# Guide robot for museum counters

**Who and why**
- A group of science museums wants visitors greeted at unstaffed counters.
- It needs a tabletop guide robot: no legs, two arms, a camera in the head, a picture tube in the chest and a diamond of red lamps below.

**What it does**
- Thirteen driven movements: waist; head turn and tilt; on each arm shoulder lift, outward swing, elbow, wrist roll and grip.
- From rest, turns its face to a visitor 75° to either side within 3 s.
- Looks up 20°, wherever the head is turned.
- Each hand reaches 600 mm from its shoulder and holds 0.2 kg there. An arm rises 90° within 4 s.

**Limits**
- At rest: 900 mm wide, 1,000 mm deep, 850 mm high. Mass up to 55 kg.
- Runs 8 hours a day, indoors.

**Visitors, including children**
- They lean with 100 N on a resting hand or against the chest.
- No finger may reach gears or be caught in the shell. No cable shows. All metal covers are earthed.
- Emergency stop to ISO 13850. After a stop or power cut, arms and head stay where they are.

**Fits**
- Counter: four M8 bolts from below on a 450 mm circle, and a 64 mm cable hole.
- The counter holds the computer, a 24 V 25 A supply, 100 V mains, and a stop button with reset key.
- Monitor: 14-inch open-frame tube, 321 wide, 266 high, 346 deep, 9 kg; its picture needs a 270 x 210 mm opening.

**Service**
- Electronics are reached with the robot on its counter. The monitor is changed with the arms on.

**Business**
- Two robots a year.
- Materials and bought parts under €20,000 each.
- Built by an exhibit workshop, mainly sheet metal and turning. No money for moulds or press tools; two fitters assemble it.

# The design

## What the arms and visitors ask

The worst lift is an arm straight out in front. I estimate 2.3 kg for the upper arm, centred 0.2 m out, and 1.9 kg for forearm and hand, centred 0.53 m out. With 0.2 kg at 0.70 m:

(2.3 × 0.2 + 1.9 × 0.53 + 0.2 × 0.70) × 9.81 = 16 N m at the shoulder.

The worst push is 100 N on the fingertips of a resting hand, 414 mm ahead of the elbow. That is 41 N m, far beyond any elbow drive that fits the arm. The resting forearm therefore needs something under it.

A stop cuts motor power, so every joint that lifts real weight must hold without current. There are seven: two shoulder lifts, two swings, two elbows and the head tilt.

## The main choices

| Question | Chosen | Alternative | Why it loses |
|---|---|---|---|
| Lifting joints | Self-locking worm gear motors | Servo actuators with brakes | At €1,000 or more each, seven take over a third of the €20,000 |
| Shoulder-lift motor | In the torso, by belt | On the upper arm | 0.77 kg at 0.15 m adds 1.1 N m; 17 of 18 N m would be used |
| Waist | Slewing ring, 22 mm high | Two bearings, 60 mm apart, round the cable shaft | About 54 mm taller, two thirds of the height in hand |
| Torso | Welded tube frame with hung sheets | Self-supporting sheet body | Changing the monitor removes the front, and with it the stiffness that carries the arms |
| Curved covers | Printed nylon | Moulded plastic | Needs moulds, for two robots a year |

## A torso round the monitor

The screen leans back 22°. The monitor and the electronics behind it make the torso 639 mm deep. The frame is 25 mm square tube with 2 mm walls. The monitor sits on a folded tray between the posts, so the chest carries none of its 9 kg.

The waist ring is 250 mm across. A fixed hollow shaft of 40 mm bore stands inside it and brings up the counter's cables. The waist motor rides on the torso and walks round a fixed 64-tooth pulley.

## Torque, axis by axis

| Axis | Needs, N m | Rated, N m | From |
|---|---|---|---|
| Shoulder lift | 16 | 18 | 6.7 × 60/20, less belt loss |
| Shoulder swing | 12, at 45° | 14 | 4.4 × 62/18, less loss |
| Elbow | 5 | 9 | 4.4 × 45/20, less loss |
| Head tilt | 1.7 | 3 | 1.7 × 66/18 = 6 at the motor's limit |
| Waist | acceleration only | 10 | 4:1 belt |
| Head turn | acceleration only | 1.5 | geared stepper, 66:18 |
| Wrist | 0.07 from the payload, 36 mm off axis | 0.5 | 2:1 gears |

The grip presses with 12 N; the payload weighs 2 N.

The shoulder shaft runs in two 6005 bearings 60 mm apart. Even 100 N sideways on the fingertips of a stretched arm, 0.75 m out, gives 75 N m / 0.06 m = 1.25 kN on each, well within the static rating of about 6 kN.

Swing, elbow and tilt share one layout: two folded side plates carry flanged bearings and the motor, and a gear sector is bolted to the fork. A bush slides through the fork's second cheek, so the axle's screw clamps the bearings whatever the fork's exact width.

## A rod under each resting forearm

A 12 mm aluminium rod stands out from each flank, 1.2 mm below the parked forearm. If the elbow gives way, the 100 N at the fingertips becomes 100 × 414/162 = 256 N on the rod, 105 mm from its post. That is 27 N m on 170 mm³, or 158 MPa, and the forearm's own weight adds a tenth; the alloy yields at about 240. At its thread the rod is necked to 6.2 mm; how far the 12 mm deep seat, with 0.1 mm play, spares that neck must still be worked out.

Ahead of the rod, the wrist spindle is weakened by its cable hole: 100 N × 137 mm on about 250 mm³ gives 55 MPa, and at most three times that, 165 MPa, at the hole's edge. Its two 6802 bearings, 18 mm apart, see about 1 kN; their static rating is 0.8 to 1.3 kN by make, so one that bears it has to be specified, then tested.

## Keeping fingers out

- **Neck:** a cowl on the drum, curved about the tilt axis, reaches into the head with 3 mm at each side.
- **Elbow:** the forearm ends in a ball, and a thin ring slides between ball and cover.
- **Shoulder:** rubber lies where the rim closes on the flank. The sheet's edge is 25 mm below the rim.
- **Arms, head and waist:** the forearms come down to 1.2 mm from the rods, and the elbows swing in to 9.5 mm from the flanks. The tubes come down to 4.5 mm from the chest and, as the head looks up, 1.9 mm from the top cover. The head's underside closes to 4.6 mm from the neck drum and, in the open gap under the floor, a waist stop peg to 8 mm from its post. All can catch a finger, and must feel it and back off; whether motor current shows it soon enough, or a touch strip is needed, has to be tested. A stop locks the worms with the finger still caught, so staff must be able to free it by hand. The model has neither touch strips nor such a hand release yet.

## Pieces

| Pieces | Material | Process and what it asks |
|---|---|---|
| Floor, chest, flanks, covers | 5052-H32 sheet, 1.2 to 2 mm | Laser and folding; flat faces, edges broken 0.3 mm by hand |
| Frame | 6063-T6 tube | Sawn, jig-drilled, welded; access holes opposite the bolts |
| Side plates, shoulder and head forks | 5052-H32, 4 and 5 mm | Laser, folded, then bored or reamed |
| Deck, shoulder plates, wrist plates | 6061-T6 | Laser, then jig-drilled |
| Bearing housings, base drum | 6061-T6 | Turned; both bearing seats of a housing in one chucking |
| Limb tubes | 6063-T6, 60 and 28 mm | Sawn, welded to 6 mm end plates |
| Shoulder and neck shafts, axles, sectors, most pinions | C45 steel | Turned or laser-cut; teeth hobbed |
| Palms, thumbs, fingers | 6061-T6 | Milled in two set-ups |
| Head, neck, shoulder and elbow covers | PA12 | Powder-printed, painted; walls mostly 2 to 2.5 mm |
| Head tubes, lamp window, screen guard | Acrylic | Sawn or laser-cut |
| Circuit boards | FR4 | Etched and placed |

Motors, bearings, belts, pulleys, potentiometers, camera, safety relay and connectors are bought.

## Power and cables

With every axis at its current limit the motors draw 20.1 A. Logic, lamps and converter add 2.2 A, which leaves 2.7 A of the supply.

Arm cables pass through the 14.5 mm bore of the shoulder shaft, down the limb tubes and through the wrist. Head cables rise through the neck shaft. No axis turns fully round, so none needs a slip ring. A fan in the rear cover draws air through the floor.

## Assembly and service

Base and ring come first, then frame, waist drive, shoulder drives, monitor and boards. Chest, flanks and arms follow, then neck, covers and head.

Six screws open the rear cover on the boards. Plugged holes in the sides reach the chest's and the tray's screws; two of them lie behind the resting elbows, so the arms are first raised 60°. A 4 mm lug on each side of the chest lies on the outside of the flank's front. Behind it, the lug would hold the chest until arms and flanks were off.

To change the monitor, the fitter frees the leads of chest and monitor at the board tray and takes out the chest's screws, the lugs' screws and the two forearm rods. The chest then comes straight forward, 4.5 mm below the side tubes. Over its lugs it reaches 200 + 16 = 216 mm to each side, and the arms stay 325 - 57 = 268 mm out. The monitor follows on its tray, between the flanks and below the tubes.

## Check against the brief

| Target | Verdict |
|---|---|
| Thirteen movements | Met: waist 1, head 2, arms 2 × 5 |
| Face 75° aside in 3 s | Met at rated speed: 45° at the waist takes 2.3 s while the neck adds 30° |
| Look up 20° | Met: 22° with the head turned, 30° straight ahead |
| Reach 600 mm with 0.2 kg | Met: 700 mm, at 16 of 18 N m |
| Arm up 90° in 4 s | Met at rated speed: 3 s |
| 900 x 1,000 x 850 mm | Met: 787 x 889 x 769, over the rear stop button |
| 55 kg | 49 kg estimated; to be weighed |
| 8 hours a day | To be tested |
| 100 N lean | Rod, but for its neck, and wrist spindle hold by calculation; wrist bearings, elbow and shoulder drives, fingers and chest to be tested |
| Fingers | Missed under forearms, side tubes and head, between elbows and flanks, and at the waist stops; elsewhere to be tested with a probe |
| Hidden cables, earthed covers | Cables: met. Chest sides, flanks, top and rear have earth leads; the lamp panel relies on its screws, to be tested. Cuffs and palm lids: missed, as only bearings and gears join the arms to earth; each arm needs a lead beside its cables, on through the wrist to the palm, if the 14.5 mm bore and the wrist have room, and the earth bar one more way |
| Stop; joints hold | Two-channel relay, its performance level for ISO 13850 still to be worked out, and self-locking worms; head turn and wrist roll are held only by gear friction; to be tested |
| Counter and monitor fit | Met: M8 on 450 mm, 64 mm hole; monitor 321 mm wide between posts 346 mm apart, 57 mm below the brow, 90 mm ahead of the board tray; opening 270 x 210 mm |
| Service | Electronics: met. Monitor: met, as chest and monitor come out forward with arms and flanks on |
| Workshop, two fitters | No piece needs a mould or press tool; heaviest lift in assembly is the monitor on its tray, about 10 kg; assembly by two to be tried |
| Under €20,000 | Not costed; worm motors, folded sheet and printed covers serve it |

No joint has a slip clutch, so a visitor who hangs on a raised hand can overload its worm. If it breaks, the arm drops: each shoulder lift, swing and elbow needs a clutch that holds its rated torque but slips before the worm fails, and room for it has to be found. The model below has neither the clutches nor the arms' earth leads yet; these and the finger gaps hold up its release.

Trade-offs I accept:
- The head cannot nod below level, because its side tubes clear the chest by only 4.5 mm.
- The head must face forward when tilted past 22° or when an arm is raised past 90°.
- A flank comes off only after its arm, and the top cover only after the head.

design.py (build123d, millimetres) builds the pieces and their assembly, and ends with product, the parts list, where each made piece names the folder of its shop programs. Its other words: bodies: what moves as one, the first standing still; joins: how the copies of a body hold; joints: a tree, each at 0 in the pose drawn; flexible: thin and springy; loops: pins that close a linkage; couples: gears, screws, belts and cables; followers: pushed along until they touch; cables: drawn only; order: each copy with the way it comes from, and how far; show: about six seconds of the product at work; stands: false if it is held, hung or bolted down; mounted: what a wall, door or bench holds; yearly: how many are made in a year; spec: the ratings, loads, sizes and flows of such a product; drives: what moves each axis; tools: tool points with their payload; tolerances: datums, sizes and fits that matter, by piece. Part 1 of 5:

FILE: design.py
"""Tabletop guide robot with arms: thirteen driven axes, a picture tube in the chest and a lamp diamond below it.

The origin is the waist axis on the counter. The robot faces -y; its left arm is at +x.
"""

import functools
import math
from collections import defaultdict, namedtuple
from contextlib import contextmanager

from build123d import *


# ---------------------------------------------------------------- sizes

CLEAR = {2: 2.4, 3: 3.4, 4: 4.5, 5: 5.5, 6: 6.6, 8: 9}  # ISO 273 clearance holes
CLINCH_HOLE = {3: 4.2, 4: 5.4, 5: 6.4}
ACCESS = {3: 7, 4: 8, 5: 10, 6: 12}  # a cap screw's head passes
RIVET_NUTS = {4: (6, 0.5, 10, 4.5), 5: (7, 0.6, 11.9, 5.5)}  # hole, head, depth, length of thread
TIGHT, SNUG = 0.02, 0.01  # under size: seats of dowels, keys and bushes, and seats of outer rings
SLIP = 0.02  # under size: shafts and pilots that are pushed in by hand
KEYS = {10: (3, 3, 1.8, 14), 12: (4, 4, 2.5, 25), 25: (8, 7, 4, 25)}  # DIN 6885, by shaft: width, height, depth in the shaft, length
EDGE_BREAK = 0.3  # on the cut edges that a hand meets
SUNK_HEAD = 2.24  # ISO 10642: head over thread diameter
BEARINGS = {"6005": (25, 47, 12, 32), "6004": (20, 42, 12, 27), "6802": (15, 24, 5, 17.9),  # bore, outside, width, over the inner ring
            "F6001": (12, 28, 8, 16.8), "F6000": (10, 26, 8, 14.8), "F608": (8, 22, 7, 12.2)}
BEARING_FLANGE_T = 1.5

# Base and waist
BASE_D, BASE_T, RIM_D = 480, 6, 12
COUNTER_BOLT_R, COUNTER_BOSS, COUNTER_HOLE = 225, (16, 17), 64
DRUM_D, DRUM_BORE, DRUM_H, DRUM_BOLT_R, DRUM_LIP = 250, 224, 34, 118.5, 3
RING_SPLIT, RING_BORE, RING_H, RING_RISE = 212, 170, 20, 2  # slewing ring
WAIST_SHAFT_D, WAIST_SHAFT_BORE, WAIST_SHAFT_L, WAIST_FOOT_BOLT_R = 50, 40, 110, 43
SOCKET_R, SOCKET_PLATE_Z, SOCKET_SCREW_R = 18, 17, 34.5
SOCKET_D, SOCKET_FACE, SOCKET_NUT = 16, 10, (19, 2.8)  # the sockets' thread in the plate, its length, and their nut
SOCKETS = {"Mains socket": 8, "Power socket": 8, "Stop socket": 0, "Data socket": 0}  # the two inlets have pins, in an M12 nose so long
ANCHOR_Y, ANCHOR_H, ANCHOR_T, ANCHOR_HALF, ANCHOR_EARTH = -10.5, 36, 2, 26, (15, 28)  # the bracket on the waist shaft that holds the harness
CLIP_D, CLIP_W, CLIP_T, CLIP_HOLE, CLIP_UP = 16, 12, 1, 16, 24
WAIST_STOP_R, WAIST_RANGE = 150, 45
BELT_PITCH, BELT_TEETH = 5, 90  # HTD 5M
Belt = namedtuple("Belt", "large small width")
WAIST_BELT, PITCH_BELT = Belt(64, 16, 15), Belt(60, 20, 25)
OVERRUN = 3  # degrees from the end of a range to its stop
PEG_FOOT, PEG_FOOT_L, PEG_D, PEG_L, PEG_PLAY = 13, 7.5, 8, 15, 0.5  # the stop peg of every axis but wrist and grip
WAIST_DOG_Z, WAIST_DOG, DIMPLE_D = 93.5, 2, 6.1  # the fixed pulley's set screw reaches this far into the shaft

# Frame
TUBE, TUBE_WALL = 25, 2
FLOOR_Z, FLOOR_T, FLOOR_FRONT, FLOOR_BACK = BASE_T + DRUM_H + RING_H + RING_RISE, 2, -272, 350
FRAME_X, FRAME_TOP = 198, 555
POST_X, INNER_WALL_X = FRAME_X - TUBE / 2, FRAME_X - TUBE + TUBE_WALL
SILL_Z = FLOOR_Z + FLOOR_T + TUBE / 2
SILL_FRONT, SILL_BACK = -255, 345
RAIL_Z = FRAME_TOP - TUBE / 2
FRONT_POST_Y, REAR_POST_Y = -47.5, 227.5
RING_BOLT = 68  # the bearers lie over the slewing ring's bolts
BEAM_Y, BEAM_Z = (-7.5, 202.5), RAIL_Z - RIVET_NUTS[5][1]
DECK_W, DECK_T, DECK_BOLT_X = 150, 5, 60
WAIST_PLATE_Z, WAIST_PLATE_T, WAIST_SPACER = 99.5, 4, 10
WAIST_POT_D, TORQUE_ARM_AT, TORQUE_ARM_T = 74, (35, -54), 0.5
WAIST_MOTOR_BOLT_X, WAIST_SENSOR_BOLT_X = (92, 150), (-30, 30)
SHOULDER_PLATE_T, SHOULDER_POST_BOLT_Z, SHOULDER_RAIL_BOLT_Y = 6, (465, 497), (24, 112)
TRAY_Z, TRAY_H, TRAY_T, TRAY_SLOT_Y, TRAY_BOLT_Z = 375, 260, 2, -110, (270, 397)
TRAY_SLOT = (300, 22)
BOARD_X, BOARD_Y, BOARD_LIFT = (-126, 0, 126), 78, 8
DRIVE_BOARD, DRIVE_BOARD_HOLES, BOARD_T = (120, 90), (110, 80), 1.6
AXIS_PLUGS, POWER_PLUG, BUS_PLUGS, LAMP_PLUG = [(21.5 * k, 31) for k in range(-2, 3)], (-38, -36), ((10, -37), (23, -37)), (39, -37)
LAMP_BOARD_PLUGS = ((-50, -50), (-64, 50))
MODULES = {"Safety relay": ((125, -60), (76, 46, 58)), "Converter": ((10, -60), (84, 50, 28)), "Amplifier": ((-110, -60), (84, 56, 24)),
           "Mains fuse": ((122, -2), (76, 30, 30))}  # place on the tray; length, width, height
POWER_STRIP, SIGNAL_STRIP, STRIP_HOLES = (0, -15), (0, 15), 100
EARTH_AT, EARTH_BAR, EARTH_BAR_HOLES, EARTH_WAYS, EARTH_PITCH = (-125, -5), (80, 9, 7), 70, 8, 7
DOOR_SWITCH_Y = 329
CHEEK_EARTH, FLANK_EARTH, TOP_EARTH, REAR_EARTH = (-235, 170), (320, 330), (100, 443), (-70, 330)  # earth studs, each in its sheet's own drawing

# Chest: the outer line of its side, as (y, z)
CHEST_X, CHEST_T, SEAM = 200, 1.5, 0.3
CHEST_FOOT, CHEST_KNEE, CHEST_WAIST, CHEST_BROW, CHEST_BACK = (-283, 60), (-278, 196), (-254, 332), (-135, 620), (-64, 620)
CHEST_SCREWS = ((-235, SILL_Z), (FRONT_POST_Y, RAIL_Z))
SCREEN_UP, RECESS, SCREEN, RECESS_DEPTH = 130, (300, 234), (270, 210), 18
BEZEL_STUDS = (322, 190)
BROW_LAMP_X, BROW_LAMP_UP, BROW_LAMP = (-128, 0, 128), 143, (24, 16)
SILL_LAMP_X, SILL_LAMP = 19, (28, 9)
LAMP_RIM, LAMP_PLAY = 1.5, 0.25  # a panel lamp's face over its body
DIAMOND_ROWS, CELL_PITCH, CELL = (2, 4, 8, 10, 8, 4, 2), 18, 13
LAMP_SCREWS, LAMP_STUDS, LAMP_BOARD, LAMP_WINDOW, LAMP_GAP = (364, 104), (170, 90), (196, 122), (196, 128), 12
LAMP_FLANGE = (336, 18)  # length and depth of the folds that stiffen the lamp panel
SPEAKER_UP, SPEAKER_PITCH, SPEAKER_HOLE, SPEAKER_HOLES, SPEAKER_STUDS = 77, 5, 3, 16, 63
MONITOR_BASE, MONITOR_BOLTS, MONITOR_TRAY_T = 141.5, ((-120, 110), (120, 110), (-120, 320), (120, 320)), 2

# Flanks and ribs
FLANK_X, RIB_X, SKIN_T, SKIN_R, FLANK_GAP = 234.7, 261, 1.2, 1.5, 0.5
FLANK_FRONT = ((-260, FLOOR_Z), (-256, 196), (-232, 332), (-122, 592))
BACK_Y, BACK_TOP = 355, 556
RIB_FRONT, RIB_BACK = ((-214, FLOOR_Z), (-212, 222), (-105, 560)), -20
FLANK_SCREWS = ((0, SILL_Z), (145, SILL_Z), (290, SILL_Z), (REAR_POST_Y, 300), (-12, RAIL_Z), (170, RAIL_Z))
FRONT_SCREW_UP, LUG, LUG_L, LUG_T = 20, 12, 16, 4  # the screw in each flank's front, above its upper bend, and the chest's lug under its head
SERVICE_HOLE = 11  # a driver reaches the screws of chest and monitor through flank and rib
APRON_HOLE, APRON_OFF, APRON_LAP, APRON_T = 152, 9, 7, 2  # rubber, not sheet, lies where the shoulder's rim closes on the flank
STANDOFF_L = FLANK_X - SKIN_T - FRAME_X - RIVET_NUTS[4][1]
COVER_X, COVER_SCREW_X, TOP_SCREWS, BACK_SCREW_Z = 226, 215, (90, 270, 450), (100, 310, 520)
FAN_Z, FAN_HOLES, STOP_BUTTON = 300, 82.5, (-140, 500)
REST_Y, REST_Z, REST_D, REST_X = -242, 119, 12, 380
REST_SEAT, REST_RELIEF = 12, (6.2, 3)  # the full bar sits so deep in its post; diameter and width behind its thread

# Arms
ARM_X, SHOULDER_Y, SHOULDER_Z, LIMB_D, COVER_T = 332, 68, 497, 118, 2
SWING_X, SHOULDER_ROOT_X, MITRE = 264, 240, 56
UPPER_TOP_Z, UPPER_FOOT_Z, END_PLATE_D, END_PLATE_T = 398, 300, 113, 6
BONE_D, BONE_OUT, STRUT_D, STRUT_OUT, STRUT_APART, BONE_WALL, STRUT_WALL = 60, 14, 28, -29, 18, 2, 1.5
ELBOW_Y, ELBOW_Z, FOREARM_DROP = -80, 203, 15
ELBOW_MID, ELBOW_MID_LEAN, MOUTH_LEAN, MOUTH_BACK, MOUTH_D = (6, 246), 38, 25, 3, 123
ELBOW_BALL_R, ELBOW_DISC_D, ELBOW_DISC_BACK, BALL_SKIRT, BALL_SCREW = 56.5, 98, 18, 11, (12, 41)
UPPER_FOOT_D = 106  # the upper arm's lower plate lies clear of the elbow cover's heel, inside its collar
BALL_LIP = 1.6  # the chamfer that blunts the ball's edge round the tubes
BALL_SEAT = 6  # the ball's bosses, under its screws
SHROUD_R, SHROUD_T, SHROUD_HUB, SHROUD_PIN = 57.2, 1.6, 28, 6  # the ring that slides between elbow ball and cover
SHROUD_EDGES, SHROUD_PLAY, SHROUD_LUG = (76, 125), 20.5, 20  # degrees from the forearm; its turn on the ball; the width of its lugs
SHOULDER_BALL_R, SHOULDER_BALL_CHIN = 55, 30  # under the arm the ball runs on so many degrees past the swing axis
CUFF_Y, CUFF_D, CUFF_WALL, WRIST_X, WRIST_Z, HAND_Y = -288, 114, 1.5, 325, 141, -377
PITCH_RANGE, SWING_RANGE, ELBOW_RANGE, WRIST_RANGE = 100, 45, (20, 110), 90
ELBOW_POSE = 90 - FOREARM_DROP

# Hidden parts of the arms
Cartridge = namedtuple("Cartridge", "bearing outside flange nose span bore")
PITCH_HUB, PAN_HUB = Cartridge("6005", 60, 86, 34, 60, 14.5), Cartridge("6004", 54, 78, 8, 40, 13)
HUB_FLANGE_T, HUB_LIP, CAP_T, POT_T, POT_SEAT, PULLEY_HUB = 6, 3, 3, 8, 4.8, 8
PITCH_SEAT_X = FRAME_X - TUBE - SHOULDER_PLATE_T
PITCH_PULLEY_Z, PITCH_STOP_R, STOP_EAR_R, STOP_ARM_T, POT_SOCKET = -59, 62, 10, 6, 4
PITCH_SPACER, PITCH_PLATE_T, PITCH_PLATE_BOLTS = 40, 5, ((-20, -36), (-20, 36), (50, -36), (50, 36))
Worm = namedtuple("Worm", "length width height end can can_length shaft out holes screw")
WORM_30, WORM_20 = Worm(70, 48, 38, 22, 36, 57, 12, 40, (58, 36), 5), Worm(58, 40, 33, 18, 31.5, 48, 10, 21, (48, 30), 4)
WORM_10 = Worm(46, 32, 25, 14, 25, 34, 8, 21, (36, 24), 3)
ENCODER_L = 14
Inline = namedtuple("Inline", "d length pilot shaft out circle screws screw")
WRIST_MOTOR, GRIP_MOTOR, STEPPER = Inline(22, 55, 12, 4, 17, 17, 2, 2), Inline(16, 40, 6, 3, 12, 11, 2, 2), Inline(36, 35, 22, 8, 23, 28, 4, 3)
MODULE, BACKLASH, GEAR_W, PINION_HUB = 1.5, 0.1, 8, 7
Hinge = namedtuple("Hinge", "bearing gap teeth pinion toward fork sweep overrun motor heading bolts")  # toward: the pinion; fork: the fork's open end; heading: the motor's can
SWING = Hinge("F6001", 17, 62, 18, -30, 0, (0, SWING_RANGE), (0, OVERRUN), WORM_20, -71, (14, 12))
ELBOW = Hinge("F6000", 17, 45, 20, 153, 180 - FOREARM_DROP, (ELBOW_POSE - ELBOW_RANGE[1], ELBOW_POSE - ELBOW_RANGE[0]), (OVERRUN, OVERRUN), WORM_20, 153, (10, 13))
TILT_RANGE = 30
TILT = Hinge("F608", 40, 66, 18, -90, -90, (-TILT_RANGE, 0), (-0.8, -0.5), WORM_10, -20, (14, 12))
SIDE_T, SIDE_R, NOSE_R, FOOT_OUT, FOOT_HOLE = 4, 5, 17, 27, 17
FORK_T, FORK_R, FORK_NOSE, FORK_HALF, GEAR_CHEEK, POT_CHEEK, YOKE_BASE, YOKE_BOLT = 5, 6, 15, 20, 7, 14, 35, 12
STOP_R, DOWEL, POT_EAR = 23, 4, (22, 10)
BUSH_OVER, BUSH_PROUD = 4, 1  # the axle's bush is so much thicker than the axle, and stands so far out of the fork
SWING_FOOT_HALF, SWING_FOOT_BOLTS, SWING_COVER_BOLTS = 34, (ARM_X - 20, ARM_X - 6, ARM_X + 26), ((30, -59), (79, -11))
ELBOW_FOOT_BOLT, ELBOW_TAB, ELBOW_TAB_BOLTS = 15, (76, 116, -36), (84, 108)

# Wrist, measured forward from the wrist plate
WRIST_PLATE_T, CARRIER_GAP, CARRIER_T, CARRIER_BOLT_R, CARRIER_BOLTS = 6, 15, 4, 46, (60, 180, 300)
WRIST_HUB_D, WRIST_HUB_L, WRIST_HUB_BOLT_R, WRIST_TEETH, WRIST_GEAR_W = 38, 25, 15.5, (44, 22), 6
WRIST_GEAR_Z, WRIST_PINION_HUB, WRIST_NUT, WRIST_STOP_R, SPINDLE_FLAT, SPINDLE_TURN = 6.5, 6, (25, 5), 14.5, 6.5, 45
FLANGE_D, FLANGE_BOLT_R, FLANGE_T, SPIDER_T = 40, 15, 4, 4
CUFF_SCREWS = (-20, 200, -90)

# Hand, as (forward of the hand disc, up)
HAND_D, HAND_T, HAND_SCREWS = 112, 3, (50, 60)
PALM_L, PALM_H, PALM_W, PALM_WALL, JAW_W, TAIL_T = 48, 112, 24, 2.5, 18, 3
THUMB_PIVOT, FINGER_PIVOT, SCREW_UP, PIN_UP, THUMB_LEAN = (27, 48), (27, -12), 29, 35, 20
PIN_AT = (THUMB_PIVOT[0] + (THUMB_PIVOT[1] - PIN_UP) * math.tan(math.radians(THUMB_LEAN)), PIN_UP)
NOSE, LID_SCREWS, PALM_BOLTS = (42, 50), ((10.5, 43), (6, 12), (40, -50)), (50, -44)
FINGER_TIP, FINGER_TOP, FINGER_H, FINGER_GAP, PAD_T = 117, 16, 23.5, 7, 2
THUMB_PAD = ((60, 63), (78, 69))
THRUST_WASHER, THRUST_PLAY = (3.2, 7, 0.5), 0.1  # ISO 7089 M3, behind the grip screw, and the screw's end play
GRIP_TRAVEL, LEAD = (-2.5, 9.6), 0.8

# Neck and head
NECK_Y, NECK_D, NECK_FOOT, NECK_TOP, NECK_BEADS, PAN_RANGE = 90, 280, 565, 648, (622, 640), 45
PAN_FLANGE_Z, PAN_BOLT_R, PAN_STOP_R, TURNTABLE_T, PILLARS = 571, 18, 34.5, 6, (180, 120)
TURNTABLE_Z = PAN_FLANGE_Z + GEAR_W
TILT_Y, TILT_Z, TILT_FOOT_BOLT = 120, 695, 16
NECK_WINDOW, COWL_FRONT_R, COWL_BACK_R, COWL_LAP = (136, 100), 81, 64, 8  # the cowl round the drum's window reaches so far into the head at every tilt
HEAD_WINDOW_X, HEAD_WINDOW_Y = 73, (45, 187)
HEAD_FOOT, HEAD_T, HEAD_SEAM = 654, 2.5, 90
FACE, TEMPLE, CROWN, HEAD_BACK, NAPE = (47, -139, 744), (135, -75, 726), (68, -52, 769), 265, 230
LENS_Z, LENS_RING_D = 699, 52
CAMERA_DEPTH = 17  # from its back to the lens's seat
HEAD_FRAME_X, HEAD_FRAME_T, HEAD_FRAME_Y, CAMERA_Y, SHELL_SCREWS = 116, 3, (30, 140), -100, (75, (45, 128))
EAR_X, EAR_Z, EAR_D, EAR_WALL, EAR_FRONT, EAR_RING, EAR_TAIL, EAR_MITRE = 197, 686, 114, 2, -203, -90, 308, 45
EAR_MOUTH, EAR_RECESS, EAR_RING_D, EAR_BOLTS = 94, 36, 123, (55, 125)

# ---------------------------------------------------------------- drawing aids

UP, DOWN = (Align.CENTER, Align.CENTER, Align.MIN), (Align.CENTER, Align.CENTER, Align.MAX)
X, Y, Z = Vector(1, 0, 0), Vector(0, 1, 0), Vector(0, 0, 1)


def polar(r, angle):
    return Vector(r * math.cos(math.radians(angle)), r * math.sin(math.radians(angle)))


def turned(point, angle):
    return Vector(point).rotate(Axis.Z, angle)


def circle_of(r, count, start=0):
    return [polar(r, start + 360 * k / count) for k in range(count)]


def corners(width, height):
    return [Vector(i * width / 2, j * height / 2) for i in (-1, 1) for j in (-1, 1)]


def frame(origin, z=Z, x=None):
    return Plane(origin, x_dir=x, z_dir=z).location


def cut_circles(d, points):
    with Locations(*points):
        Circle(d / 2, mode=Mode.SUBTRACT)


def drill(d, depth, places):
    """Holes that run down the z of each place."""
    with Locations(*places):
        Cylinder(d / 2, depth, align=DOWN, mode=Mode.SUBTRACT)


def countersink(thread, places):
    with Locations(*places):
        Cone(thread / 2, SUNK_HEAD * thread / 2, (SUNK_HEAD - 1) * thread / 2, align=DOWN, mode=Mode.SUBTRACT)


def rod(d, z0, z1, at=((0, 0),), mode=Mode.ADD):
    with Locations(*[Vector(p) + Z * z0 for p in at]):
        Cylinder(d / 2, z1 - z0, align=UP, mode=mode)


def block(x, y, z, mode=Mode.ADD):
    """A box between two x, two y and two z."""
    with Locations((min(x), min(y), min(z))):
        Box(abs(x[1] - x[0]), abs(y[1] - y[0]), abs(z[1] - z[0]), align=Align.MIN, mode=mode)


def outline(points, mode=Mode.ADD):
    points = [Vector(p) for p in points]
    area = sum(a.cross(b).Z for a, b in zip(points, points[1:] + points[:1]))
    Polygon(*[(p.X, p.Y) for p in (points if area > 0 else points[::-1])], align=None, mode=mode)


def nearest(sketch, points):
    return [sketch.vertices().sort_by_distance(Vector(p))[0] for p in points]


def tangent(r, point, side):
    """Where the line from a point touches the circle about the origin."""
    point = Vector(point)
    return polar(r, math.degrees(math.atan2(point.Y, point.X) + side * math.acos(r / point.length)))


def nosed(r, points):
    """An outline through points, anticlockwise, that closes round a nose at the origin."""
    Circle(r)
    outline([(0, 0), tangent(r, points[0], -1), *points, tangent(r, points[-1], 1)])


def lathe_section(start, outside, inside=(), edge=0.5):
    """Half the section of a turned piece: outside and inside are (diameter, z where it ends); outer corners are chamfered."""
    def steps(rows):
        return [Vector(d / 2, z) for (d, end), begin in zip(rows, [start] + [r[1] for r in rows]) for z in (begin, end)]
    points, broken = steps(outside) + steps(inside or [(0, outside[-1][1])])[::-1], []
    for a, b, c in zip(points[-1:] + points, points, points[1:] + points[:1]):
        sharp = b.X > 0 and (b - a).cross(c - b).Z > 0 and min((b - a).length, (c - b).length) > 1.9 * edge > 0
        broken += [b + (a - b).normalized() * edge, b + (c - b).normalized() * edge] if sharp else [b]
    with BuildSketch(Plane.XZ) as section:
        outline(broken)
    return section.sketch


def shifted(line, by):
    """A line of corners moved to its right."""
    line = [Vector(p) for p in line]
    rights = [(b - a).normalized().cross(Z) for a, b in zip(line, line[1:])]
    return [p + (m + n) * (by / (1 + m.dot(n))) for p, m, n in zip(line, rights[:1] + rights, rights + rights[-1:])]


def folded(line, t, r, plane=Plane.XY):
    """The section of bent sheet: the metal lies right of the line, and all bends turn right."""
    inner = shifted(line, t)
    with BuildSketch() as section:
        outline([*line, *inner[::-1]])
        fillet(nearest(section, inner[1:-1]), r)
        fillet(nearest(section, line[1:-1]), r + t)
    return plane * section.sketch


def flange(a, b, t, r, height):
    """A flange folded up from the edge a to b of a blank that lies left of that edge."""
    a, b = Vector(a), Vector(b)
    along = (b - a).normalized()
    with BuildPart() as lip:
        with BuildSketch(Plane(b, x_dir=along.cross(Z), z_dir=-along)):
            with Locations((0, r + t)):
                Circle(r + t)
                Circle(r, mode=Mode.SUBTRACT)
            Rectangle(r + t, r + t, align=Align.MIN, mode=Mode.INTERSECT)
            outline([(r, r + t), (r + t, r + t), (r + t, height), (r, height)])
        extrude(amount=(b - a).length)
    return lip.part


def break_edges(sheet, t, open_holes=()):
    """The cut edges on both faces of a sheet, as the brush leaves them. Holes under heads and studs stay square; open_holes are the middles of the others."""
    folds = sheet.faces().filter_by(GeomType.CYLINDER).edges().filter_by(GeomType.LINE)
    covered = lambda edge: edge.is_closed and all(math.dist(tuple(edge.arc_center)[:2], p) > 0.1 for p in open_holes)
    on_fold = lambda edge: any((edge @ 0.5 - fold @ 0).cross(fold % 0).length < 0.01 for fold in folds)
    chamfer([edge for edge in sheet.edges() if abs(edge.length - t) > 0.01 and not on_fold(edge) and not covered(edge)], EDGE_BREAK)


def gear_outline(module, teeth):
    """Involute teeth, 20 degrees, one of them on +x."""
    pitch = module * teeth / 2
    base, root, tip = pitch * math.cos(math.radians(20)), pitch - 1.25 * module, pitch + module
    roll = lambda r: math.degrees(math.tan(math.acos(base / r)) - math.acos(base / r))
    half = lambda r: 90 / teeth - math.degrees(BACKLASH / 2 / pitch) + roll(pitch) - roll(max(r, base))
    low = max(base, root)
    flank = (low, 0.6 * low + 0.4 * tip, tip)
    with BuildSketch() as gear:
        with BuildLine():
            for k in range(teeth):
                at = 360 * k / teeth
                for side in (-1, 1):
                    ThreePointArc(*[polar(r, at + side * half(r)) for r in flank])
                    if low > root:
                        Line(polar(root, at + side * half(low)), polar(low, at + side * half(low)))
                ThreePointArc(polar(tip, at - half(tip)), polar(tip, at), polar(tip, at + half(tip)))
                ThreePointArc(polar(root, at + half(low)), polar(root, at + 180 / teeth), polar(root, at + 360 / teeth - half(low)))
        make_face()
    return gear.sketch


def stop_slot(r, sweep, overrun, peg=PEG_D):
    """The way of a stop peg."""
    first, last = sweep[0] - overrun[0], sweep[1] + overrun[1]
    with BuildSketch() as slot:
        with BuildLine() as way:
            CenterArc((0, 0), r, first, last - first)
        SlotArc(way.edge(), peg + 2 * PEG_PLAY)
    return slot.sketch


def wedge(r, first, last, mode=Mode.ADD):
    """All between two angles, less than 90 degrees apart, out to r at least."""
    outline([(0, 0), polar(1.5 * r, first), polar(1.5 * r, last)], mode)


def keyway(bore):
    """A hub's keyway: its width, and how far it reaches from the axis."""
    width, height, depth, _ = KEYS[bore]
    return width, round(bore / 2 - depth + height + (0.2 if bore < 12 else 0.3), 1)


def cut_keyway(bore, length):
    width, reach = keyway(bore)
    block((0, reach), (-width / 2, width / 2), (0, length), Mode.SUBTRACT)


def twin(part):
    return mirror(part, Plane.XZ)


def panel(low, high, up=None):
    """The plane of a sloping face between two (y, z): x across, y up the slope, z outward."""
    low, high = Vector(0, *low), Vector(0, *high)
    slope = (high - low).normalized()
    return Plane((low + high) / 2 if up is None else low + slope * up, x_dir=X, z_dir=X.cross(slope))


def belt_distance(belt):
    r1, r2, c = belt.large * BELT_PITCH / math.tau, belt.small * BELT_PITCH / math.tau, 120
    for _ in range(20):
        a = math.asin((r1 - r2) / c)
        c = (BELT_TEETH * BELT_PITCH - r1 * (math.pi + 2 * a) - r2 * (math.pi - 2 * a)) / (2 * math.cos(a))
    return c


def bolt_circle(hub):
    return (BEARINGS[hub.bearing][1] + hub.outside) / 4


def hub_end(hub):
    return hub.nose - HUB_LIP - hub.span - BEARINGS[hub.bearing][2]


def pinion_at(hinge):
    return polar(MODULE * (hinge.teeth + hinge.pinion) / 2, hinge.toward)


def motor_holes(motor):
    if isinstance(motor, Worm):
        return [p + X * (motor.end - motor.length / 2) for p in corners(*motor.holes)]
    return circle_of(motor.circle / 2, motor.screws, 45 if motor.screws == 4 else 0)


def cells():
    return [((k - (count - 1) / 2) * CELL_PITCH, (row - len(DIAMOND_ROWS) // 2) * CELL_PITCH) for row, count in enumerate(DIAMOND_ROWS) for k in range(count)]


SCREEN_PLANE = panel(CHEST_WAIST, CHEST_BROW, SCREEN_UP)
LAMP_PLANE = panel(CHEST_KNEE, CHEST_WAIST)
SPEAKER_PLANE = panel(CHEST_FOOT, CHEST_KNEE, SPEAKER_UP)
TOP_PLANE = panel(FLANK_FRONT[-1], (BACK_Y, BACK_TOP), 0)
FRONT_SCREW_AT = panel(*FLANK_FRONT[2:], FRONT_SCREW_UP).location * Pos(-CHEST_X - LUG_L / 2, 0, 0)
LAMP_PANEL_H = math.dist(CHEST_KNEE, CHEST_WAIST)
FLANK_W, RIB_W = FLANK_X - CHEST_X - FLANK_GAP, RIB_X - FLANK_X
ELBOW_RISE = math.degrees(math.atan2(UPPER_FOOT_Z - ELBOW_Z, SHOULDER_Y - ELBOW_Y))
HAND_BACK = CUFF_Y - WRIST_PLATE_T - HAND_Y - HAND_T
WRIST_MOTOR_AT = Vector(0, -sum(WRIST_TEETH) / 2)
BUNDLE = {"bone": Vector(BONE_OUT, 0), "upper strut": Vector(STRUT_OUT, STRUT_APART), "lower strut": Vector(STRUT_OUT, -STRUT_APART)}


def seen_from(plane, point):
    """A (y, z) of the robot as (outward, up) of a panel."""
    local = plane.to_local_coords(Vector(0, *point))
    return Vector(local.Z, local.Y)


def tray_bolt(post_y):
    """The (y, z) at which the monitor tray's flange crosses a post."""
    start = SCREEN_PLANE.from_local_coords((0, -MONITOR_BASE - 14, 0))
    return post_y, start.Z + (post_y - start.Y) * SCREEN_PLANE.z_dir.Z / SCREEN_PLANE.z_dir.Y


def service_holes():
    return [*CHEST_SCREWS, tray_bolt(FRONT_POST_Y), tray_bolt(REAR_POST_Y)]


def rib_holes():
    return [p for p in service_holes() if p[0] == FRONT_POST_Y]


def along_elbow(e, m):
    """From the elbow axis: e toward the upper arm's foot, m square to that and upward; as (forward, up)."""
    return polar(e, 180 - ELBOW_RISE) + polar(m, 90 - ELBOW_RISE)


def tube_length(which):
    """A forearm tube's middle line, from the elbow disc to the wrist plate."""
    drop = math.radians(FOREARM_DROP)
    return (ELBOW_Y - CUFF_Y) / math.cos(drop) - ELBOW_DISC_BACK - END_PLATE_T - BUNDLE[which].Y * math.tan(drop)


# ---------------------------------------------------------------- base

def make_base_plate(brushed=True):
    with BuildPart() as plate:
        with BuildSketch():
            Circle(BASE_D / 2)
            cut_circles(COUNTER_HOLE, [(0, 0)])
            cut_circles(CLEAR[8], circle_of(COUNTER_BOLT_R, 4))
            with PolarLocations(78, 4):  # windows under the drum
                SlotOverall(70, 44, rotation=90, mode=Mode.SUBTRACT)
        extrude(amount=BASE_T)
        if brushed:
            break_edges(plate, BASE_T, [(0, 0)])
        for thread, points in ((6, circle_of(DRUM_BOLT_R, 6, 30)), (5, circle_of(WAIST_FOOT_BOLT_R, 4, 45)), (6, [Y * WAIST_STOP_R])):
            drill(CLEAR[thread], BASE_T, [frame(p, -Z) for p in points])
            countersink(thread, [frame(p, -Z) for p in points])
    return plate.part


def make_base_rim():
    with BuildPart() as rim:
        Torus((BASE_D + RIM_D) / 2, RIM_D / 2)
    return rim.part


def make_counter_boss(drilled=True):
    """It takes an M8 bolt from inside the counter, where no visitor can undo it."""
    with BuildPart() as boss:
        revolve(lathe_section(0, [COUNTER_BOSS], edge=1), Axis.Z)
        if drilled:
            drill(8, COUNTER_BOSS[1] - 4, [frame((0, 0, 0), -Z)])
    return boss.part


def make_base_drum():
    with BuildPart() as drum:
        revolve(lathe_section(0, [(DRUM_D, DRUM_H - 4), (DRUM_D + 5, DRUM_H + DRUM_LIP)], [(DRUM_BORE, DRUM_H), (DRUM_D + 0.05, DRUM_H + DRUM_LIP)]), Axis.Z)  # the lip centres the slewing ring
        drill(6, 16, [frame(p, -Z) for p in circle_of(DRUM_BOLT_R, 6, 30)])
        drill(6, 16, [p + Z * DRUM_H for p in circle_of(DRUM_BOLT_R, 6)])
    return drum.part


def anchor_screws():
    return [polar((WAIST_SHAFT_D + WAIST_SHAFT_BORE) / 4, a) for a in (-120, -60)]


def make_waist_shaft():
    step = SOCKET_PLATE_Z + 2 - BASE_T
    with BuildPart() as shaft:
        revolve(lathe_section(0, [(100, step + 14), (70, 49), (WAIST_SHAFT_D - 0.03, WAIST_SHAFT_L)], [(77, step), (62, 44), (WAIST_SHAFT_BORE, WAIST_SHAFT_L)]), Axis.Z)
        drill(5, 14, [frame(p, -Z) for p in circle_of(WAIST_FOOT_BOLT_R, 4, 45)])
        drill(3, 9, [frame(p + Z * step, -Z) for p in circle_of(SOCKET_SCREW_R, 4, 45)])
        drill(3, 9, [p + Z * WAIST_SHAFT_L for p in anchor_screws()])
        dimple = frame((WAIST_SHAFT_D / 2, 0, WAIST_DOG_Z - BASE_T), X)
        drill(DIMPLE_D, WAIST_DOG, [dimple])
        with Locations(dimple * Pos(0, 0, -WAIST_DOG)):
            Cone(0, DIMPLE_D / 2, 0.3 * DIMPLE_D, align=DOWN, mode=Mode.SUBTRACT)
    return shaft.part


def make_socket_plate():
    with BuildPart() as plate:
        with BuildSketch():
            Circle(38)
            cut_circles(SOCKET_D + 0.2, circle_of(SOCKET_R, 4))  # M12 panel connectors, IEC 61076-2
            cut_circles(CLEAR[3], circle_of(SOCKET_SCREW_R, 4, 45))
        extrude(amount=2)
    return plate.part


def make_harness_bracket():
    """It stands on the waist shaft, and carries the harness's clip and the base's earth stud."""
    with BuildPart() as bracket:
        extrude(folded([(ANCHOR_Y, ANCHOR_H), (ANCHOR_Y, 0), (-ANCHOR_HALF, 0)], ANCHOR_T, 2, Plane.YZ.offset(-ANCHOR_HALF)), amount=2 * ANCHOR_HALF, dir=X)
        drill(CLEAR[3], ANCHOR_T, [p + Z * ANCHOR_T for p in anchor_screws()])
        drill(CLINCH_HOLE[5], ANCHOR_T, [frame((-CLIP_HOLE, ANCHOR_Y, CLIP_UP), Y)])
        drill(4, ANCHOR_T, [frame((ANCHOR_EARTH[0], ANCHOR_Y, ANCHOR_EARTH[1]), Y)])
    return bracket.part


def make_stop_post(drilled=True):
    with BuildPart() as post:
        revolve(lathe_section(0, [(16, 52)]), Axis.Z)
        if drilled:
            drill(6, 16, [frame((0, 0, 0), -Z)])
    return post.part


def make_stop_peg(drilled=True):
    with BuildPart() as peg:
        revolve(lathe_section(0, [(PEG_FOOT, PEG_FOOT_L), (PEG_D, PEG_L)], edge=0.3), Axis.Z)
        if drilled:
            drill(5, PEG_L, [frame((0, 0, 0), -Z)])
    return peg.part


# ---------------------------------------------------------------- frame

def waist_pegs():
    angle = WAIST_RANGE + OVERRUN + math.degrees((16 + PEG_FOOT) / 2 / WAIST_STOP_R)
    return [polar(WAIST_STOP_R, 90 + side * angle) for side in (-1, 1)]


def make_floor(brushed=True):
    with BuildPart() as floor:
        with BuildSketch():
            with Locations((0, (FLOOR_FRONT + FLOOR_BACK) / 2)):
                RectangleRounded(2 * FRAME_X, FLOOR_BACK - FLOOR_FRONT, 3)
            cut_circles(120, [(0, 0)])
            cut_circles(CLEAR[6], corners(2 * RING_BOLT, 2 * RING_BOLT))
            with Locations((0, -195), (0, 175), (0, 280)):  # air inlets
                with GridLocations(20, 0, 15, 1):
                    SlotOverall(80, 8, rotation=90, mode=Mode.SUBTRACT)
            cut_circles(CLEAR[5], waist_pegs())
        extrude(amount=FLOOR_T)
        if brushed:
            break_edges(floor, FLOOR_T, [(0, 0)])
    return floor.part


def frame_tube(start, end, bolts=(), nuts=()):
    """Square tube along z. Bolts and rivet nuts are (z, the wall's direction, thread); a bolt's head goes in through the wall opposite."""
    holes = [(z, way, CLEAR[m]) for z, way, m in bolts] + [(z, -way, ACCESS[m]) for z, way, m in bolts] + [(z, way, RIVET_NUTS[m][0]) for z, way, m in nuts]
    with BuildPart() as tube:
        with BuildSketch(Plane.XY.offset(start)):
            Rectangle(TUBE, TUBE)
            Rectangle(TUBE - 2 * TUBE_WALL, TUBE - 2 * TUBE_WALL, mode=Mode.SUBTRACT)
        extrude(amount=end - start)
        for z, way, d in holes:
            drill(d, TUBE_WALL, [frame(way * TUBE / 2 + Z * z, way)])
    return tube.part


def make_sill():
    return frame_tube(SILL_FRONT, SILL_BACK, [(DOOR_SWITCH_Y + k, -X, 3) for k in (-18, 0)], [(y, X, 4) for y, z in FLANK_SCREWS + CHEST_SCREWS if z == SILL_Z])


def make_bearer():
    return frame_tube(TUBE - FRAME_X, FRAME_X - TUBE, [(k * RING_BOLT, -X, 6) for k in (-1, 1)], [(x, X, 4) for x in WAIST_MOTOR_BOLT_X + WAIST_SENSOR_BOLT_X])


def make_front_post():
    return frame_tube(SILL_Z + TUBE / 2, FRAME_TOP, [(z, -X, 5) for z in (*SHOULDER_POST_BOLT_Z, tray_bolt(FRONT_POST_Y)[1])], [(RAIL_Z, X, 4)])


def make_left_rear_post():
    return frame_tube(SILL_Z + TUBE / 2, FRAME_TOP, [(z, -X, 5) for z in (*SHOULDER_POST_BOLT_Z, tray_bolt(REAR_POST_Y)[1])],
                      [(z, X, 4) for y, z in FLANK_SCREWS if y == REAR_POST_Y] + [(z, Y, 4) for z in TRAY_BOLT_Z])


def make_right_rear_post():
    return twin(make_left_rear_post())


def make_top_rail():
    return frame_tube(FRONT_POST_Y + TUBE / 2, REAR_POST_Y - TUBE / 2, [(y, -X, 5) for y in SHOULDER_RAIL_BOLT_Y], [(y, X, 4) for y, z in FLANK_SCREWS if z == RAIL_Z])


def make_beam():
    return frame_tube(TUBE - FRAME_X, FRAME_X - TUBE, nuts=[(k * DECK_BOLT_X, X, 5) for k in (-1, 1)])


def make_rest_post():
    mouth = frame((TUBE / 2, 0, REST_Z - SILL_Z - TUBE / 2), X)
    with BuildPart() as post:
        Box(TUBE, TUBE, REST_Z - SILL_Z, align=UP)
        drill(REST_D + 0.1, REST_SEAT, [mouth])
        drill(8, TUBE, [mouth])
    return post.part


def make_arm_rest(relieved=True):
    with BuildPart() as rest:
        revolve(lathe_section(-TUBE, [(8, -REST_SEAT), (REST_D, REST_X - FRAME_X)], edge=1), Axis.Z)
        if relieved:
            add(make_ring(REST_RELIEF[0], REST_D, -REST_SEAT - REST_RELIEF[1], -REST_SEAT), mode=Mode.SUBTRACT)
    return rest.part


def make_waist_motor_plate():
    centre, (near, far) = X * belt_distance(WAIST_BELT), WAIST_MOTOR_BOLT_X
    with BuildPart() as plate:
        with BuildSketch():
            with Locations(((near + far) / 2, 0)):
                RectangleRounded(far - near + 24, 2 * RING_BOLT + 20, 5)
            with Locations(*[(x, k * RING_BOLT) for x in (near, far) for k in (-1, 1)]):  # slots to tension the belt
                SlotCenterToCenter(5, CLEAR[4], mode=Mode.SUBTRACT)
            cut_circles(WORM_20.shaft + 6, [centre])
            cut_circles(CLEAR[4], [centre + turned(p, -90) for p in motor_holes(WORM_20)])
        extrude(amount=WAIST_PLATE_T)
    return plate.part


def make_waist_sensor_plate():
    with BuildPart() as plate:
        with BuildSketch():
            RectangleRounded(88, 2 * RING_BOLT + 20, 5)
            cut_circles(WAIST_SHAFT_D + 4, [(0, 0)])
            cut_circles(CLEAR[4], [(x, k * RING_BOLT) for x in WAIST_SENSOR_BOLT_X for k in (-1, 1)])
            cut_circles(3, [TORQUE_ARM_AT])
        extrude(amount=WAIST_PLATE_T)
    return plate.part


def hub_bolts(hub):
    return circle_of((hub.outside + hub.flange) / 4, 4, 45)


def make_shoulder_plate():
    """Drawn in the robot's y and z."""
    front, back, low, high, axis = FRONT_POST_Y - TUBE / 2, REAR_POST_Y + TUBE / 2, 437, RAIL_Z - TUBE / 2 - 2, Vector(SHOULDER_Y, SHOULDER_Z)
    near, far = SHOULDER_RAIL_BOLT_Y[0] - 12, SHOULDER_RAIL_BOLT_Y[1] + 12
    with BuildPart() as plate:
        with BuildSketch() as blank:
            outline([(front, 452), (near, low), (back, low), (back, high), (far, high), (far, FRAME_TOP), (near, FRAME_TOP), (near, high), (front, high)])
            fillet(blank.vertices(), 4)
            with Locations((-5, 487), (SHOULDER_Y + belt_distance(PITCH_BELT) - 4, 482)):
                RectangleRounded(46, 48, 8, mode=Mode.SUBTRACT)
            cut_circles(PITCH_HUB.outside + 0.3, [axis])
            cut_circles(5, [axis + p for p in hub_bolts(PITCH_HUB)])
            cut_circles(5, [(y, z) for y in (FRONT_POST_Y, REAR_POST_Y) for z in SHOULDER_POST_BOLT_Z] + [(y, RAIL_Z) for y in SHOULDER_RAIL_BOLT_Y])
            cut_circles(5, [axis + Vector(belt_distance(PITCH_BELT) + back_by, -down) for down, back_by in PITCH_PLATE_BOLTS])
        extrude(amount=SHOULDER_PLATE_T / 2, both=True)
    return plate.part


def make_pitch_motor_plate():
    with BuildPart() as plate:
        with BuildSketch():
            with Locations((15, 0)):
                RectangleRounded(88, 94, 6)
            with Locations(*PITCH_PLATE_BOLTS):  # slots to tension the belt
                SlotCenterToCenter(5, CLEAR[5], rotation=90, mode=Mode.SUBTRACT)
            cut_circles(18, [(0, 0)])
            cut_circles(CLEAR[5], [-p for p in motor_holes(WORM_30)])
        extrude(amount=PITCH_PLATE_T / 2, both=True)
    return plate.part


def make_deck():
    """Drawn about the pan axis, with x toward the back."""
    front, back = BEAM_Y[0] - TUBE / 2 - NECK_Y, BEAM_Y[1] + TUBE / 2 - NECK_Y
    motor = X * pinion_at(TILT).length
    with BuildPart() as deck:
        with BuildSketch():
            with Locations(((front + back) / 2, 0)):
                RectangleRounded(back - front, DECK_W, 6)
            with Locations((-62, 0)):
                RectangleRounded(36, 100, 10, mode=Mode.SUBTRACT)
            with Locations((60, -47), (60, 47)):
                RectangleRounded(66, 32, 10, mode=Mode.SUBTRACT)
            cut_circles(PAN_HUB.outside + 0.3, [(0, 0)])
            cut_circles(5, hub_bolts(PAN_HUB))
            cut_circles(CLEAR[5], [(y - NECK_Y, k * DECK_BOLT_X) for y in BEAM_Y for k in (-1, 1)])
            cut_circles(STEPPER.pilot + 0.2, [motor])
            cut_circles(CLEAR[3], [motor + p for p in motor_holes(STEPPER)])
            cut_circles(CLEAR[5], [-X * PAN_STOP_R])
        extrude(amount=DECK_T)
    return deck.part


def make_monitor_tray():
    """Drawn in the screen's plane."""
    half, top = FRAME_X - TUBE, -MONITOR_BASE
    bolts = [seen_from(SCREEN_PLANE, tray_bolt(y)) for y in (FRONT_POST_Y, REAR_POST_Y)]
    with BuildPart() as tray:
        extrude(folded([(-half, top - 26), (-half, top), (half, top), (half, top - 26)], MONITOR_TRAY_T, 2, Plane.XY.offset(-80)), amount=80 + bolts[1].X - 11, dir=Z)
        with BuildSketch(Plane((0, top, 0), x_dir=X, z_dir=Y)):
            with Locations((0, 215)):
                RectangleRounded(200, 210, 15)
            with Locations((0, 430)):
                RectangleRounded(290, 150, 15)
            with Locations(*MONITOR_BOLTS):
                Circle(CLEAR[5] / 2)
        extrude(amount=-MONITOR_TRAY_T, mode=Mode.SUBTRACT)
        drill(CLINCH_HOLE[5], 2 * half, [frame((half, p.Y, p.X), X) for p in bolts])
    return tray.part


def board_posts():
    return [p + Vector(x, BOARD_Y) for x in BOARD_X for p in corners(*DRIVE_BOARD_HOLES)]


def module_screws(name):
    at, size = MODULES[name]
    return [Vector(at) + X * k * (size[0] / 2 + 5) for k in (-1, 1)]


def strip_screws():
    return [Vector(place) + X * k * STRIP_HOLES / 2 for place in (POWER_STRIP, SIGNAL_STRIP) for k in (-1, 1)]


def earth_bar_screws():
    return [Vector(EARTH_AT) + X * k * EARTH_BAR_HOLES / 2 for k in (-1, 1)]


def earth_ways():
    return [X * (k - (EARTH_WAYS - 1) / 2) * EARTH_PITCH for k in range(EARTH_WAYS)]


def tray_nuts():
    return strip_screws() + [p for name in MODULES for p in module_screws(name)]


def make_board_tray():
    with BuildPart() as tray:
        with BuildSketch():
            RectangleRounded(2 * FRAME_X, TRAY_H, 4)
            with Locations(*[(x, BOARD_Y) for x in BOARD_X]):  # air behind the boards
                RectangleRounded(90, 60, 10, mode=Mode.SUBTRACT)
            with Locations((0, TRAY_SLOT_Y)):  # cables to the monitor and chest
                SlotOverall(*TRAY_SLOT, mode=Mode.SUBTRACT)
            with Locations((0, TRAY_SLOT_Y + TRAY_SLOT[1] / 2 + 7.5)):
                with GridLocations(30, 0, 9, 1):
                    SlotOverall(8, 3, mode=Mode.SUBTRACT)
            cut_circles(CLEAR[4], [(k * POST_X, z - TRAY_Z) for k in (-1, 1) for z in TRAY_BOLT_Z])
            cut_circles(CLINCH_HOLE[4], earth_bar_screws())
            cut_circles(CLINCH_HOLE[3], board_posts() + tray_nuts())
        extrude(amount=TRAY_T)
    return tray.part


# ---------------------------------------------------------------- chest

ACROSS = Plane.YZ.offset(-CHEST_X)


def in_panel(plane, line):
    """A line of (y, z) as seen in a panel's own y and z."""
    return [(p.Y, p.X) for p in (seen_from(plane, q) for q in line)]


def lamp_hole(size):
    return [side - 2 * (LAMP_RIM - LAMP_PLAY) for side in size]


def make_brow_panel(brushed=True):
    line = in_panel(SCREEN_PLANE, [CHEST_WAIST, CHEST_BROW, CHEST_BACK, (CHEST_BACK[0], 590)])
    line[0] = (line[0][0] + SEAM, 0)
    with BuildPart() as brow:
        extrude(folded(line, CHEST_T, 2, ACROSS), amount=2 * CHEST_X, dir=X)
        with BuildSketch():
            Rectangle(*RECESS)
            with Locations(*[(x, BROW_LAMP_UP) for x in BROW_LAMP_X]):
                Rectangle(*lamp_hole(BROW_LAMP))
            with Locations(*corners(*BEZEL_STUDS)):
                Circle(1.5)
        extrude(amount=-CHEST_T, mode=Mode.SUBTRACT)
        if brushed:
            break_edges(brow, CHEST_T)
    return brow.part


def speaker_holes():
    grid = [(k - (SPEAKER_HOLES - 1) / 2) * SPEAKER_PITCH for k in range(SPEAKER_HOLES)]
    return [(x, y) for x in grid for y in grid if math.hypot(abs(x) - SPEAKER_STUDS / 2, abs(y) - SPEAKER_STUDS / 2) > 4.5]


def make_skirt_panel(brushed=True):
    line = in_panel(SPEAKER_PLANE, [(CHEST_FOOT[0] + 24, CHEST_FOOT[1]), CHEST_FOOT, CHEST_KNEE])
    line[-1] = (line[-1][0] - SEAM, 0)
    with BuildPart() as skirt:
        extrude(folded(line, CHEST_T, 2, ACROSS), amount=2 * CHEST_X, dir=X)
        drill(SPEAKER_HOLE, CHEST_T, speaker_holes() + corners(SPEAKER_STUDS, SPEAKER_STUDS))
        if brushed:
            break_edges(skirt, CHEST_T, speaker_holes())
    return skirt.part


def diamond(grow=0.0):
    with BuildSketch() as shape:
        for row, count in enumerate(DIAMOND_ROWS):
            with Locations((0, (row - len(DIAMOND_ROWS) // 2) * CELL_PITCH)):
                Rectangle(count * CELL_PITCH + 2 * grow, CELL_PITCH + 2 * grow)
    return shape.sketch


def make_lamp_panel(brushed=True):
    """Between the cheeks its long edges are folded in."""
    half, (length, depth) = LAMP_PANEL_H / 2 - SEAM, LAMP_FLANGE
    with BuildPart() as plate:
        with BuildSketch():
            Rectangle(2 * CHEST_X, 2 * half)
            with Locations((0, -half), (0, half)):  # with a relief at each end of the folds
                Rectangle(length + 2 * CHEST_T, 6 * CHEST_T, mode=Mode.SUBTRACT)
        extrude(amount=-CHEST_T)
        extrude(folded([(-half, -depth), (-half, 0), (half, 0), (half, -depth)], CHEST_T, CHEST_T, Plane.YZ.offset(-length / 2)), amount=length, dir=X)
        with BuildSketch():
            add(diamond(0.3))
            with Locations(*corners(*LAMP_SCREWS)):
                Circle(CLEAR[5] / 2)
            with Locations(*corners(*LAMP_STUDS)):
                Circle(1.5)
        extrude(amount=-CHEST_T, mode=Mode.SUBTRACT)
        if brushed:
            break_edges(plate, CHEST_T)
    return plate.part


def make_lamp_grid():
    with BuildPart() as grid:
        with BuildSketch():
            add(diamond())
            with Locations(*cells()):
                RectangleRounded(CELL, CELL, 1.5, mode=Mode.SUBTRACT)
        extrude(amount=CHEST_T)
    return grid.part


def make_lamp_window():
    with BuildPart() as window:
        with BuildSketch():
            RectangleRounded(*LAMP_WINDOW, 5)
            cut_circles(4, corners(*LAMP_STUDS))
        extrude(amount=3)
    return window.part


def circuit_board(size, holes):
    with BuildPart() as board:
        with BuildSketch():
            Rectangle(*size)
            cut_circles(3.2, corners(*holes))
        extrude(amount=BOARD_T)
    return board.part


def make_lamp_board():
    return circuit_board(LAMP_BOARD, LAMP_STUDS)


def make_drive_board():
    return circuit_board(DRIVE_BOARD, DRIVE_BOARD_HOLES)


def make_neck_board():
    return circuit_board(DRIVE_BOARD, DRIVE_BOARD_HOLES)

def make_right_cheek(brushed=True):
    """Drawn in the robot's y and z; its flange carries the lamp panel."""
    t, r = CHEST_T, 2
    heel, foot, knee, waist, brow, back, nape = shifted([(-200, CHEST_FOOT[1]), CHEST_FOOT, CHEST_KNEE, CHEST_WAIST, CHEST_BROW, CHEST_BACK, (CHEST_BACK[0], 575)], CHEST_T)
    up = (waist - knee).normalized()
    inward = up.cross(Z)
    low, high, relief = knee + up * 4, waist - up * 4, inward * (r + t + 1.5)
    post = FRONT_POST_Y + TUBE / 2
    with BuildPart() as cheek:
        with BuildSketch() as blank:
            outline([heel, foot, knee, low - up * 2, low - up * 2 + relief, low + relief, low + inward * (r + t), high + inward * (r + t), high + relief, high + up * 2 + relief,
                     high + up * 2, waist, brow, back, nape, (post, FRAME_TOP), (post, FRAME_TOP - TUBE), (-120, 505), (-200, 310)])
            fillet(nearest(blank, [foot, brow, back]), 2.5)
            cut_circles(CLEAR[4], CHEST_SCREWS)
            cut_circles(REST_D + 1, [(REST_Y, REST_Z)])
            cut_circles(4, [CHEEK_EARTH])
        extrude(amount=t)
        add(flange(high + inward * (r + t), low + inward * (r + t), t, r, 28))
        drill(CLINCH_HOLE[5], t, [frame((p.Y, p.Z, p.X + CHEST_X), -inward) for p in (LAMP_PLANE.from_local_coords(q - Z * CHEST_T) for q in corners(*LAMP_SCREWS)[:2])])
        if brushed:
            break_edges(cheek, t)
    return cheek.part


def make_left_cheek(brushed=True):
    return twin(make_right_cheek(brushed))


def sill_lamp_place():
    run, fall = (RECESS[1] - SCREEN[1]) / 2, RECESS_DEPTH - CHEST_T
    return frame((SILL_LAMP_X, -SCREEN[1] / 2 - run / 2, -CHEST_T - fall / 2), (0, fall, run), X)


def make_screen_bezel():
    with BuildPart() as bezel:
        with BuildSketch(Plane.XY.offset(-CHEST_T)):
            RectangleRounded(BEZEL_STUDS[0] + 14, RECESS[1] + 12, 4)
            cut_circles(4, corners(*BEZEL_STUDS))
        extrude(amount=-3)
        for grow, mode in ((7, Mode.ADD), (0, Mode.SUBTRACT)):
            for size, depth in ((RECESS, CHEST_T), (SCREEN, RECESS_DEPTH)):
                with BuildSketch(Plane.XY.offset(-depth)):
                    Rectangle(size[0] + grow, size[1] + grow)
            loft(mode=mode)
        with Locations(sill_lamp_place()):
            Box(*lamp_hole(SILL_LAMP), 16, mode=Mode.SUBTRACT)
    return bezel.part


def make_screen_guard():
    with BuildPart() as guard:
        with BuildSketch():
            RectangleRounded(SCREEN[0] + 10, SCREEN[1] + 7, 2)
        extrude(amount=-3)
    return guard.part


# ---------------------------------------------------------------- flanks and covers, drawn in the robot's y and z

def side_sheet(front, back, height, top=True):
    """A side with its bottom, back and top folded in; a strip closes the front."""
    t, r, short = SKIN_T, SKIN_R, 2 * EDGE_BREAK
    rim = [front[-1], back, (back[0], FLOOR_Z), front[0]]
    first, high, low, last = shifted(rim, r + t)
    inner = shifted(front, t)
    fall, rise = (high - first).normalized(), (inner[-1] - inner[-2]).normalized()
    first, last = first + fall * 2, last + X * 2
    brow, toe = first + fall * ((inner[-1] - first).cross(rise).Z / fall.cross(rise).Z), Vector(inner[0].X, last.Y)
    with BuildPart() as side:
        with BuildSketch():
            if top:
                outline([last, low, high, first, brow, *inner[-2:0:-1], toe])
            else:
                under = shifted([*front, back], t)
                outline([last, low, under[-1] - X * (r + t), *under[-2:0:-1], toe])
        extrude(amount=t)
        add(flange(last, low - X * short, t, r, height))
        add(flange(low + Y * short, high - Y * short, t, r, height))
        if top:
            add(flange(high - fall * short, first, t, r, height))
    return side.part


def make_right_flank(brushed=True):
    with BuildPart() as flank:
        add(side_sheet(FLANK_FRONT, (BACK_Y, BACK_TOP), FLANK_W))
        rod(APRON_HOLE, 0, SKIN_T, [(SHOULDER_Y - APRON_OFF, SHOULDER_Z - APRON_OFF)], Mode.SUBTRACT)
        rod(SERVICE_HOLE, 0, SKIN_T, service_holes(), Mode.SUBTRACT)
        rod(REST_D + 1, 0, SKIN_T, [(REST_Y, REST_Z)], Mode.SUBTRACT)
        rod(CLEAR[4], 0, SKIN_T, FLANK_SCREWS, Mode.SUBTRACT)
        rod(4, 0, SKIN_T, [FLANK_EARTH], Mode.SUBTRACT)
        across = FLANK_X - COVER_SCREW_X
        drill(CLINCH_HOLE[4], SKIN_T, [frame((BACK_Y, z, across), X) for z in BACK_SCREW_Z])
        drill(CLINCH_HOLE[4], SKIN_T, [frame((p.Y, p.Z, across), (TOP_PLANE.z_dir.Y, TOP_PLANE.z_dir.Z, 0)) for p in (TOP_PLANE.from_local_coords((0, s)) for s in TOP_SCREWS)])
        if brushed:
            break_edges(flank, SKIN_T)
    return flank.part


def make_left_flank(brushed=True):
    return twin(make_right_flank(brushed))


def make_shoulder_apron():
    """Drawn about the pitch axis. It gives way to a finger, and the sheet's edge lies 25 from the shoulder's rim."""
    with BuildPart() as apron:
        with BuildSketch():
            with Locations((-APRON_OFF, -APRON_OFF)):
                Circle(APRON_HOLE / 2 + APRON_LAP)
            cut_circles(LIMB_D + 6, [(0, 0)])
        extrude(amount=APRON_T / 2, both=True)
    return apron.part


def make_right_flank_front(brushed=True):
    screw = Plane(FRONT_SCREW_AT)
    with BuildPart() as strip:
        extrude(folded(FLANK_FRONT, SKIN_T, SKIN_R), amount=FLANK_W / 2, both=True)
        drill(CLINCH_HOLE[4], SKIN_T, [frame((screw.origin.Y, screw.origin.Z, screw.origin.X + FLANK_X - FLANK_W / 2), (screw.z_dir.Y, screw.z_dir.Z, 0))])
        if brushed:
            break_edges(strip, SKIN_T)
    return strip.part


def make_left_flank_front(brushed=True):
    return twin(make_right_flank_front(brushed))


def make_flank_lug():
    """It lies on the outside of the flank's front, so the chest comes off forward. Its free end, at -x, is rounded."""
    with BuildPart() as lug:
        Box(LUG_L, LUG, LUG_T, align=DOWN)
        fillet(lug.edges().filter_by(Axis.Z).group_by(Axis.X)[0], 3)
        chamfer(lug.edges().group_by(Axis.Z)[-1], EDGE_BREAK)
        drill(CLEAR[4], LUG_T, [(0, 0, 0)])
    return lug.part


def make_right_rib(brushed=True):
    with BuildPart() as rib:
        add(side_sheet(RIB_FRONT, (RIB_BACK, RIB_FRONT[-1][1]), RIB_W, top=False))
        fillet(rib.edges().filter_by(Axis.Z).sort_by_distance((*RIB_FRONT[-1], 0))[0], 2)
        rod(SERVICE_HOLE, 0, SKIN_T, rib_holes(), Mode.SUBTRACT)
        if brushed:
            break_edges(rib, SKIN_T)
    return rib.part


def make_left_rib(brushed=True):
    return twin(make_right_rib(brushed))


def make_rib_front(brushed=True):
    with BuildPart() as strip:
        extrude(folded([*RIB_FRONT, (RIB_BACK, RIB_FRONT[-1][1])], SKIN_T, SKIN_R), amount=RIB_W / 2, both=True)
        if brushed:
            break_edges(strip, SKIN_T)
    return strip.part


def make_top_cover(brushed=True):
    """Drawn in the plane of the flanks' tops."""
    along = lambda y: (y - TOP_PLANE.origin.Y) / TOP_PLANE.y_dir.Y
    front, back = along(CHEST_BACK[0] + 0.5), along(BACK_Y - 2)
    with BuildPart() as cover:
        with BuildSketch():
            with Locations((0, (front + back) / 2)):
                RectangleRounded(2 * COVER_X, back - front, 3)
            cut_circles(NECK_D + 6, [(0, along(NECK_Y))])
            cut_circles(4, [TOP_EARTH])
            cut_circles(CLEAR[4], [(k * COVER_SCREW_X, s) for k in (-1, 1) for s in TOP_SCREWS])
        extrude(amount=SKIN_T)
        if brushed:
            break_edges(cover, SKIN_T, [(0, along(NECK_Y))])
    return cover.part
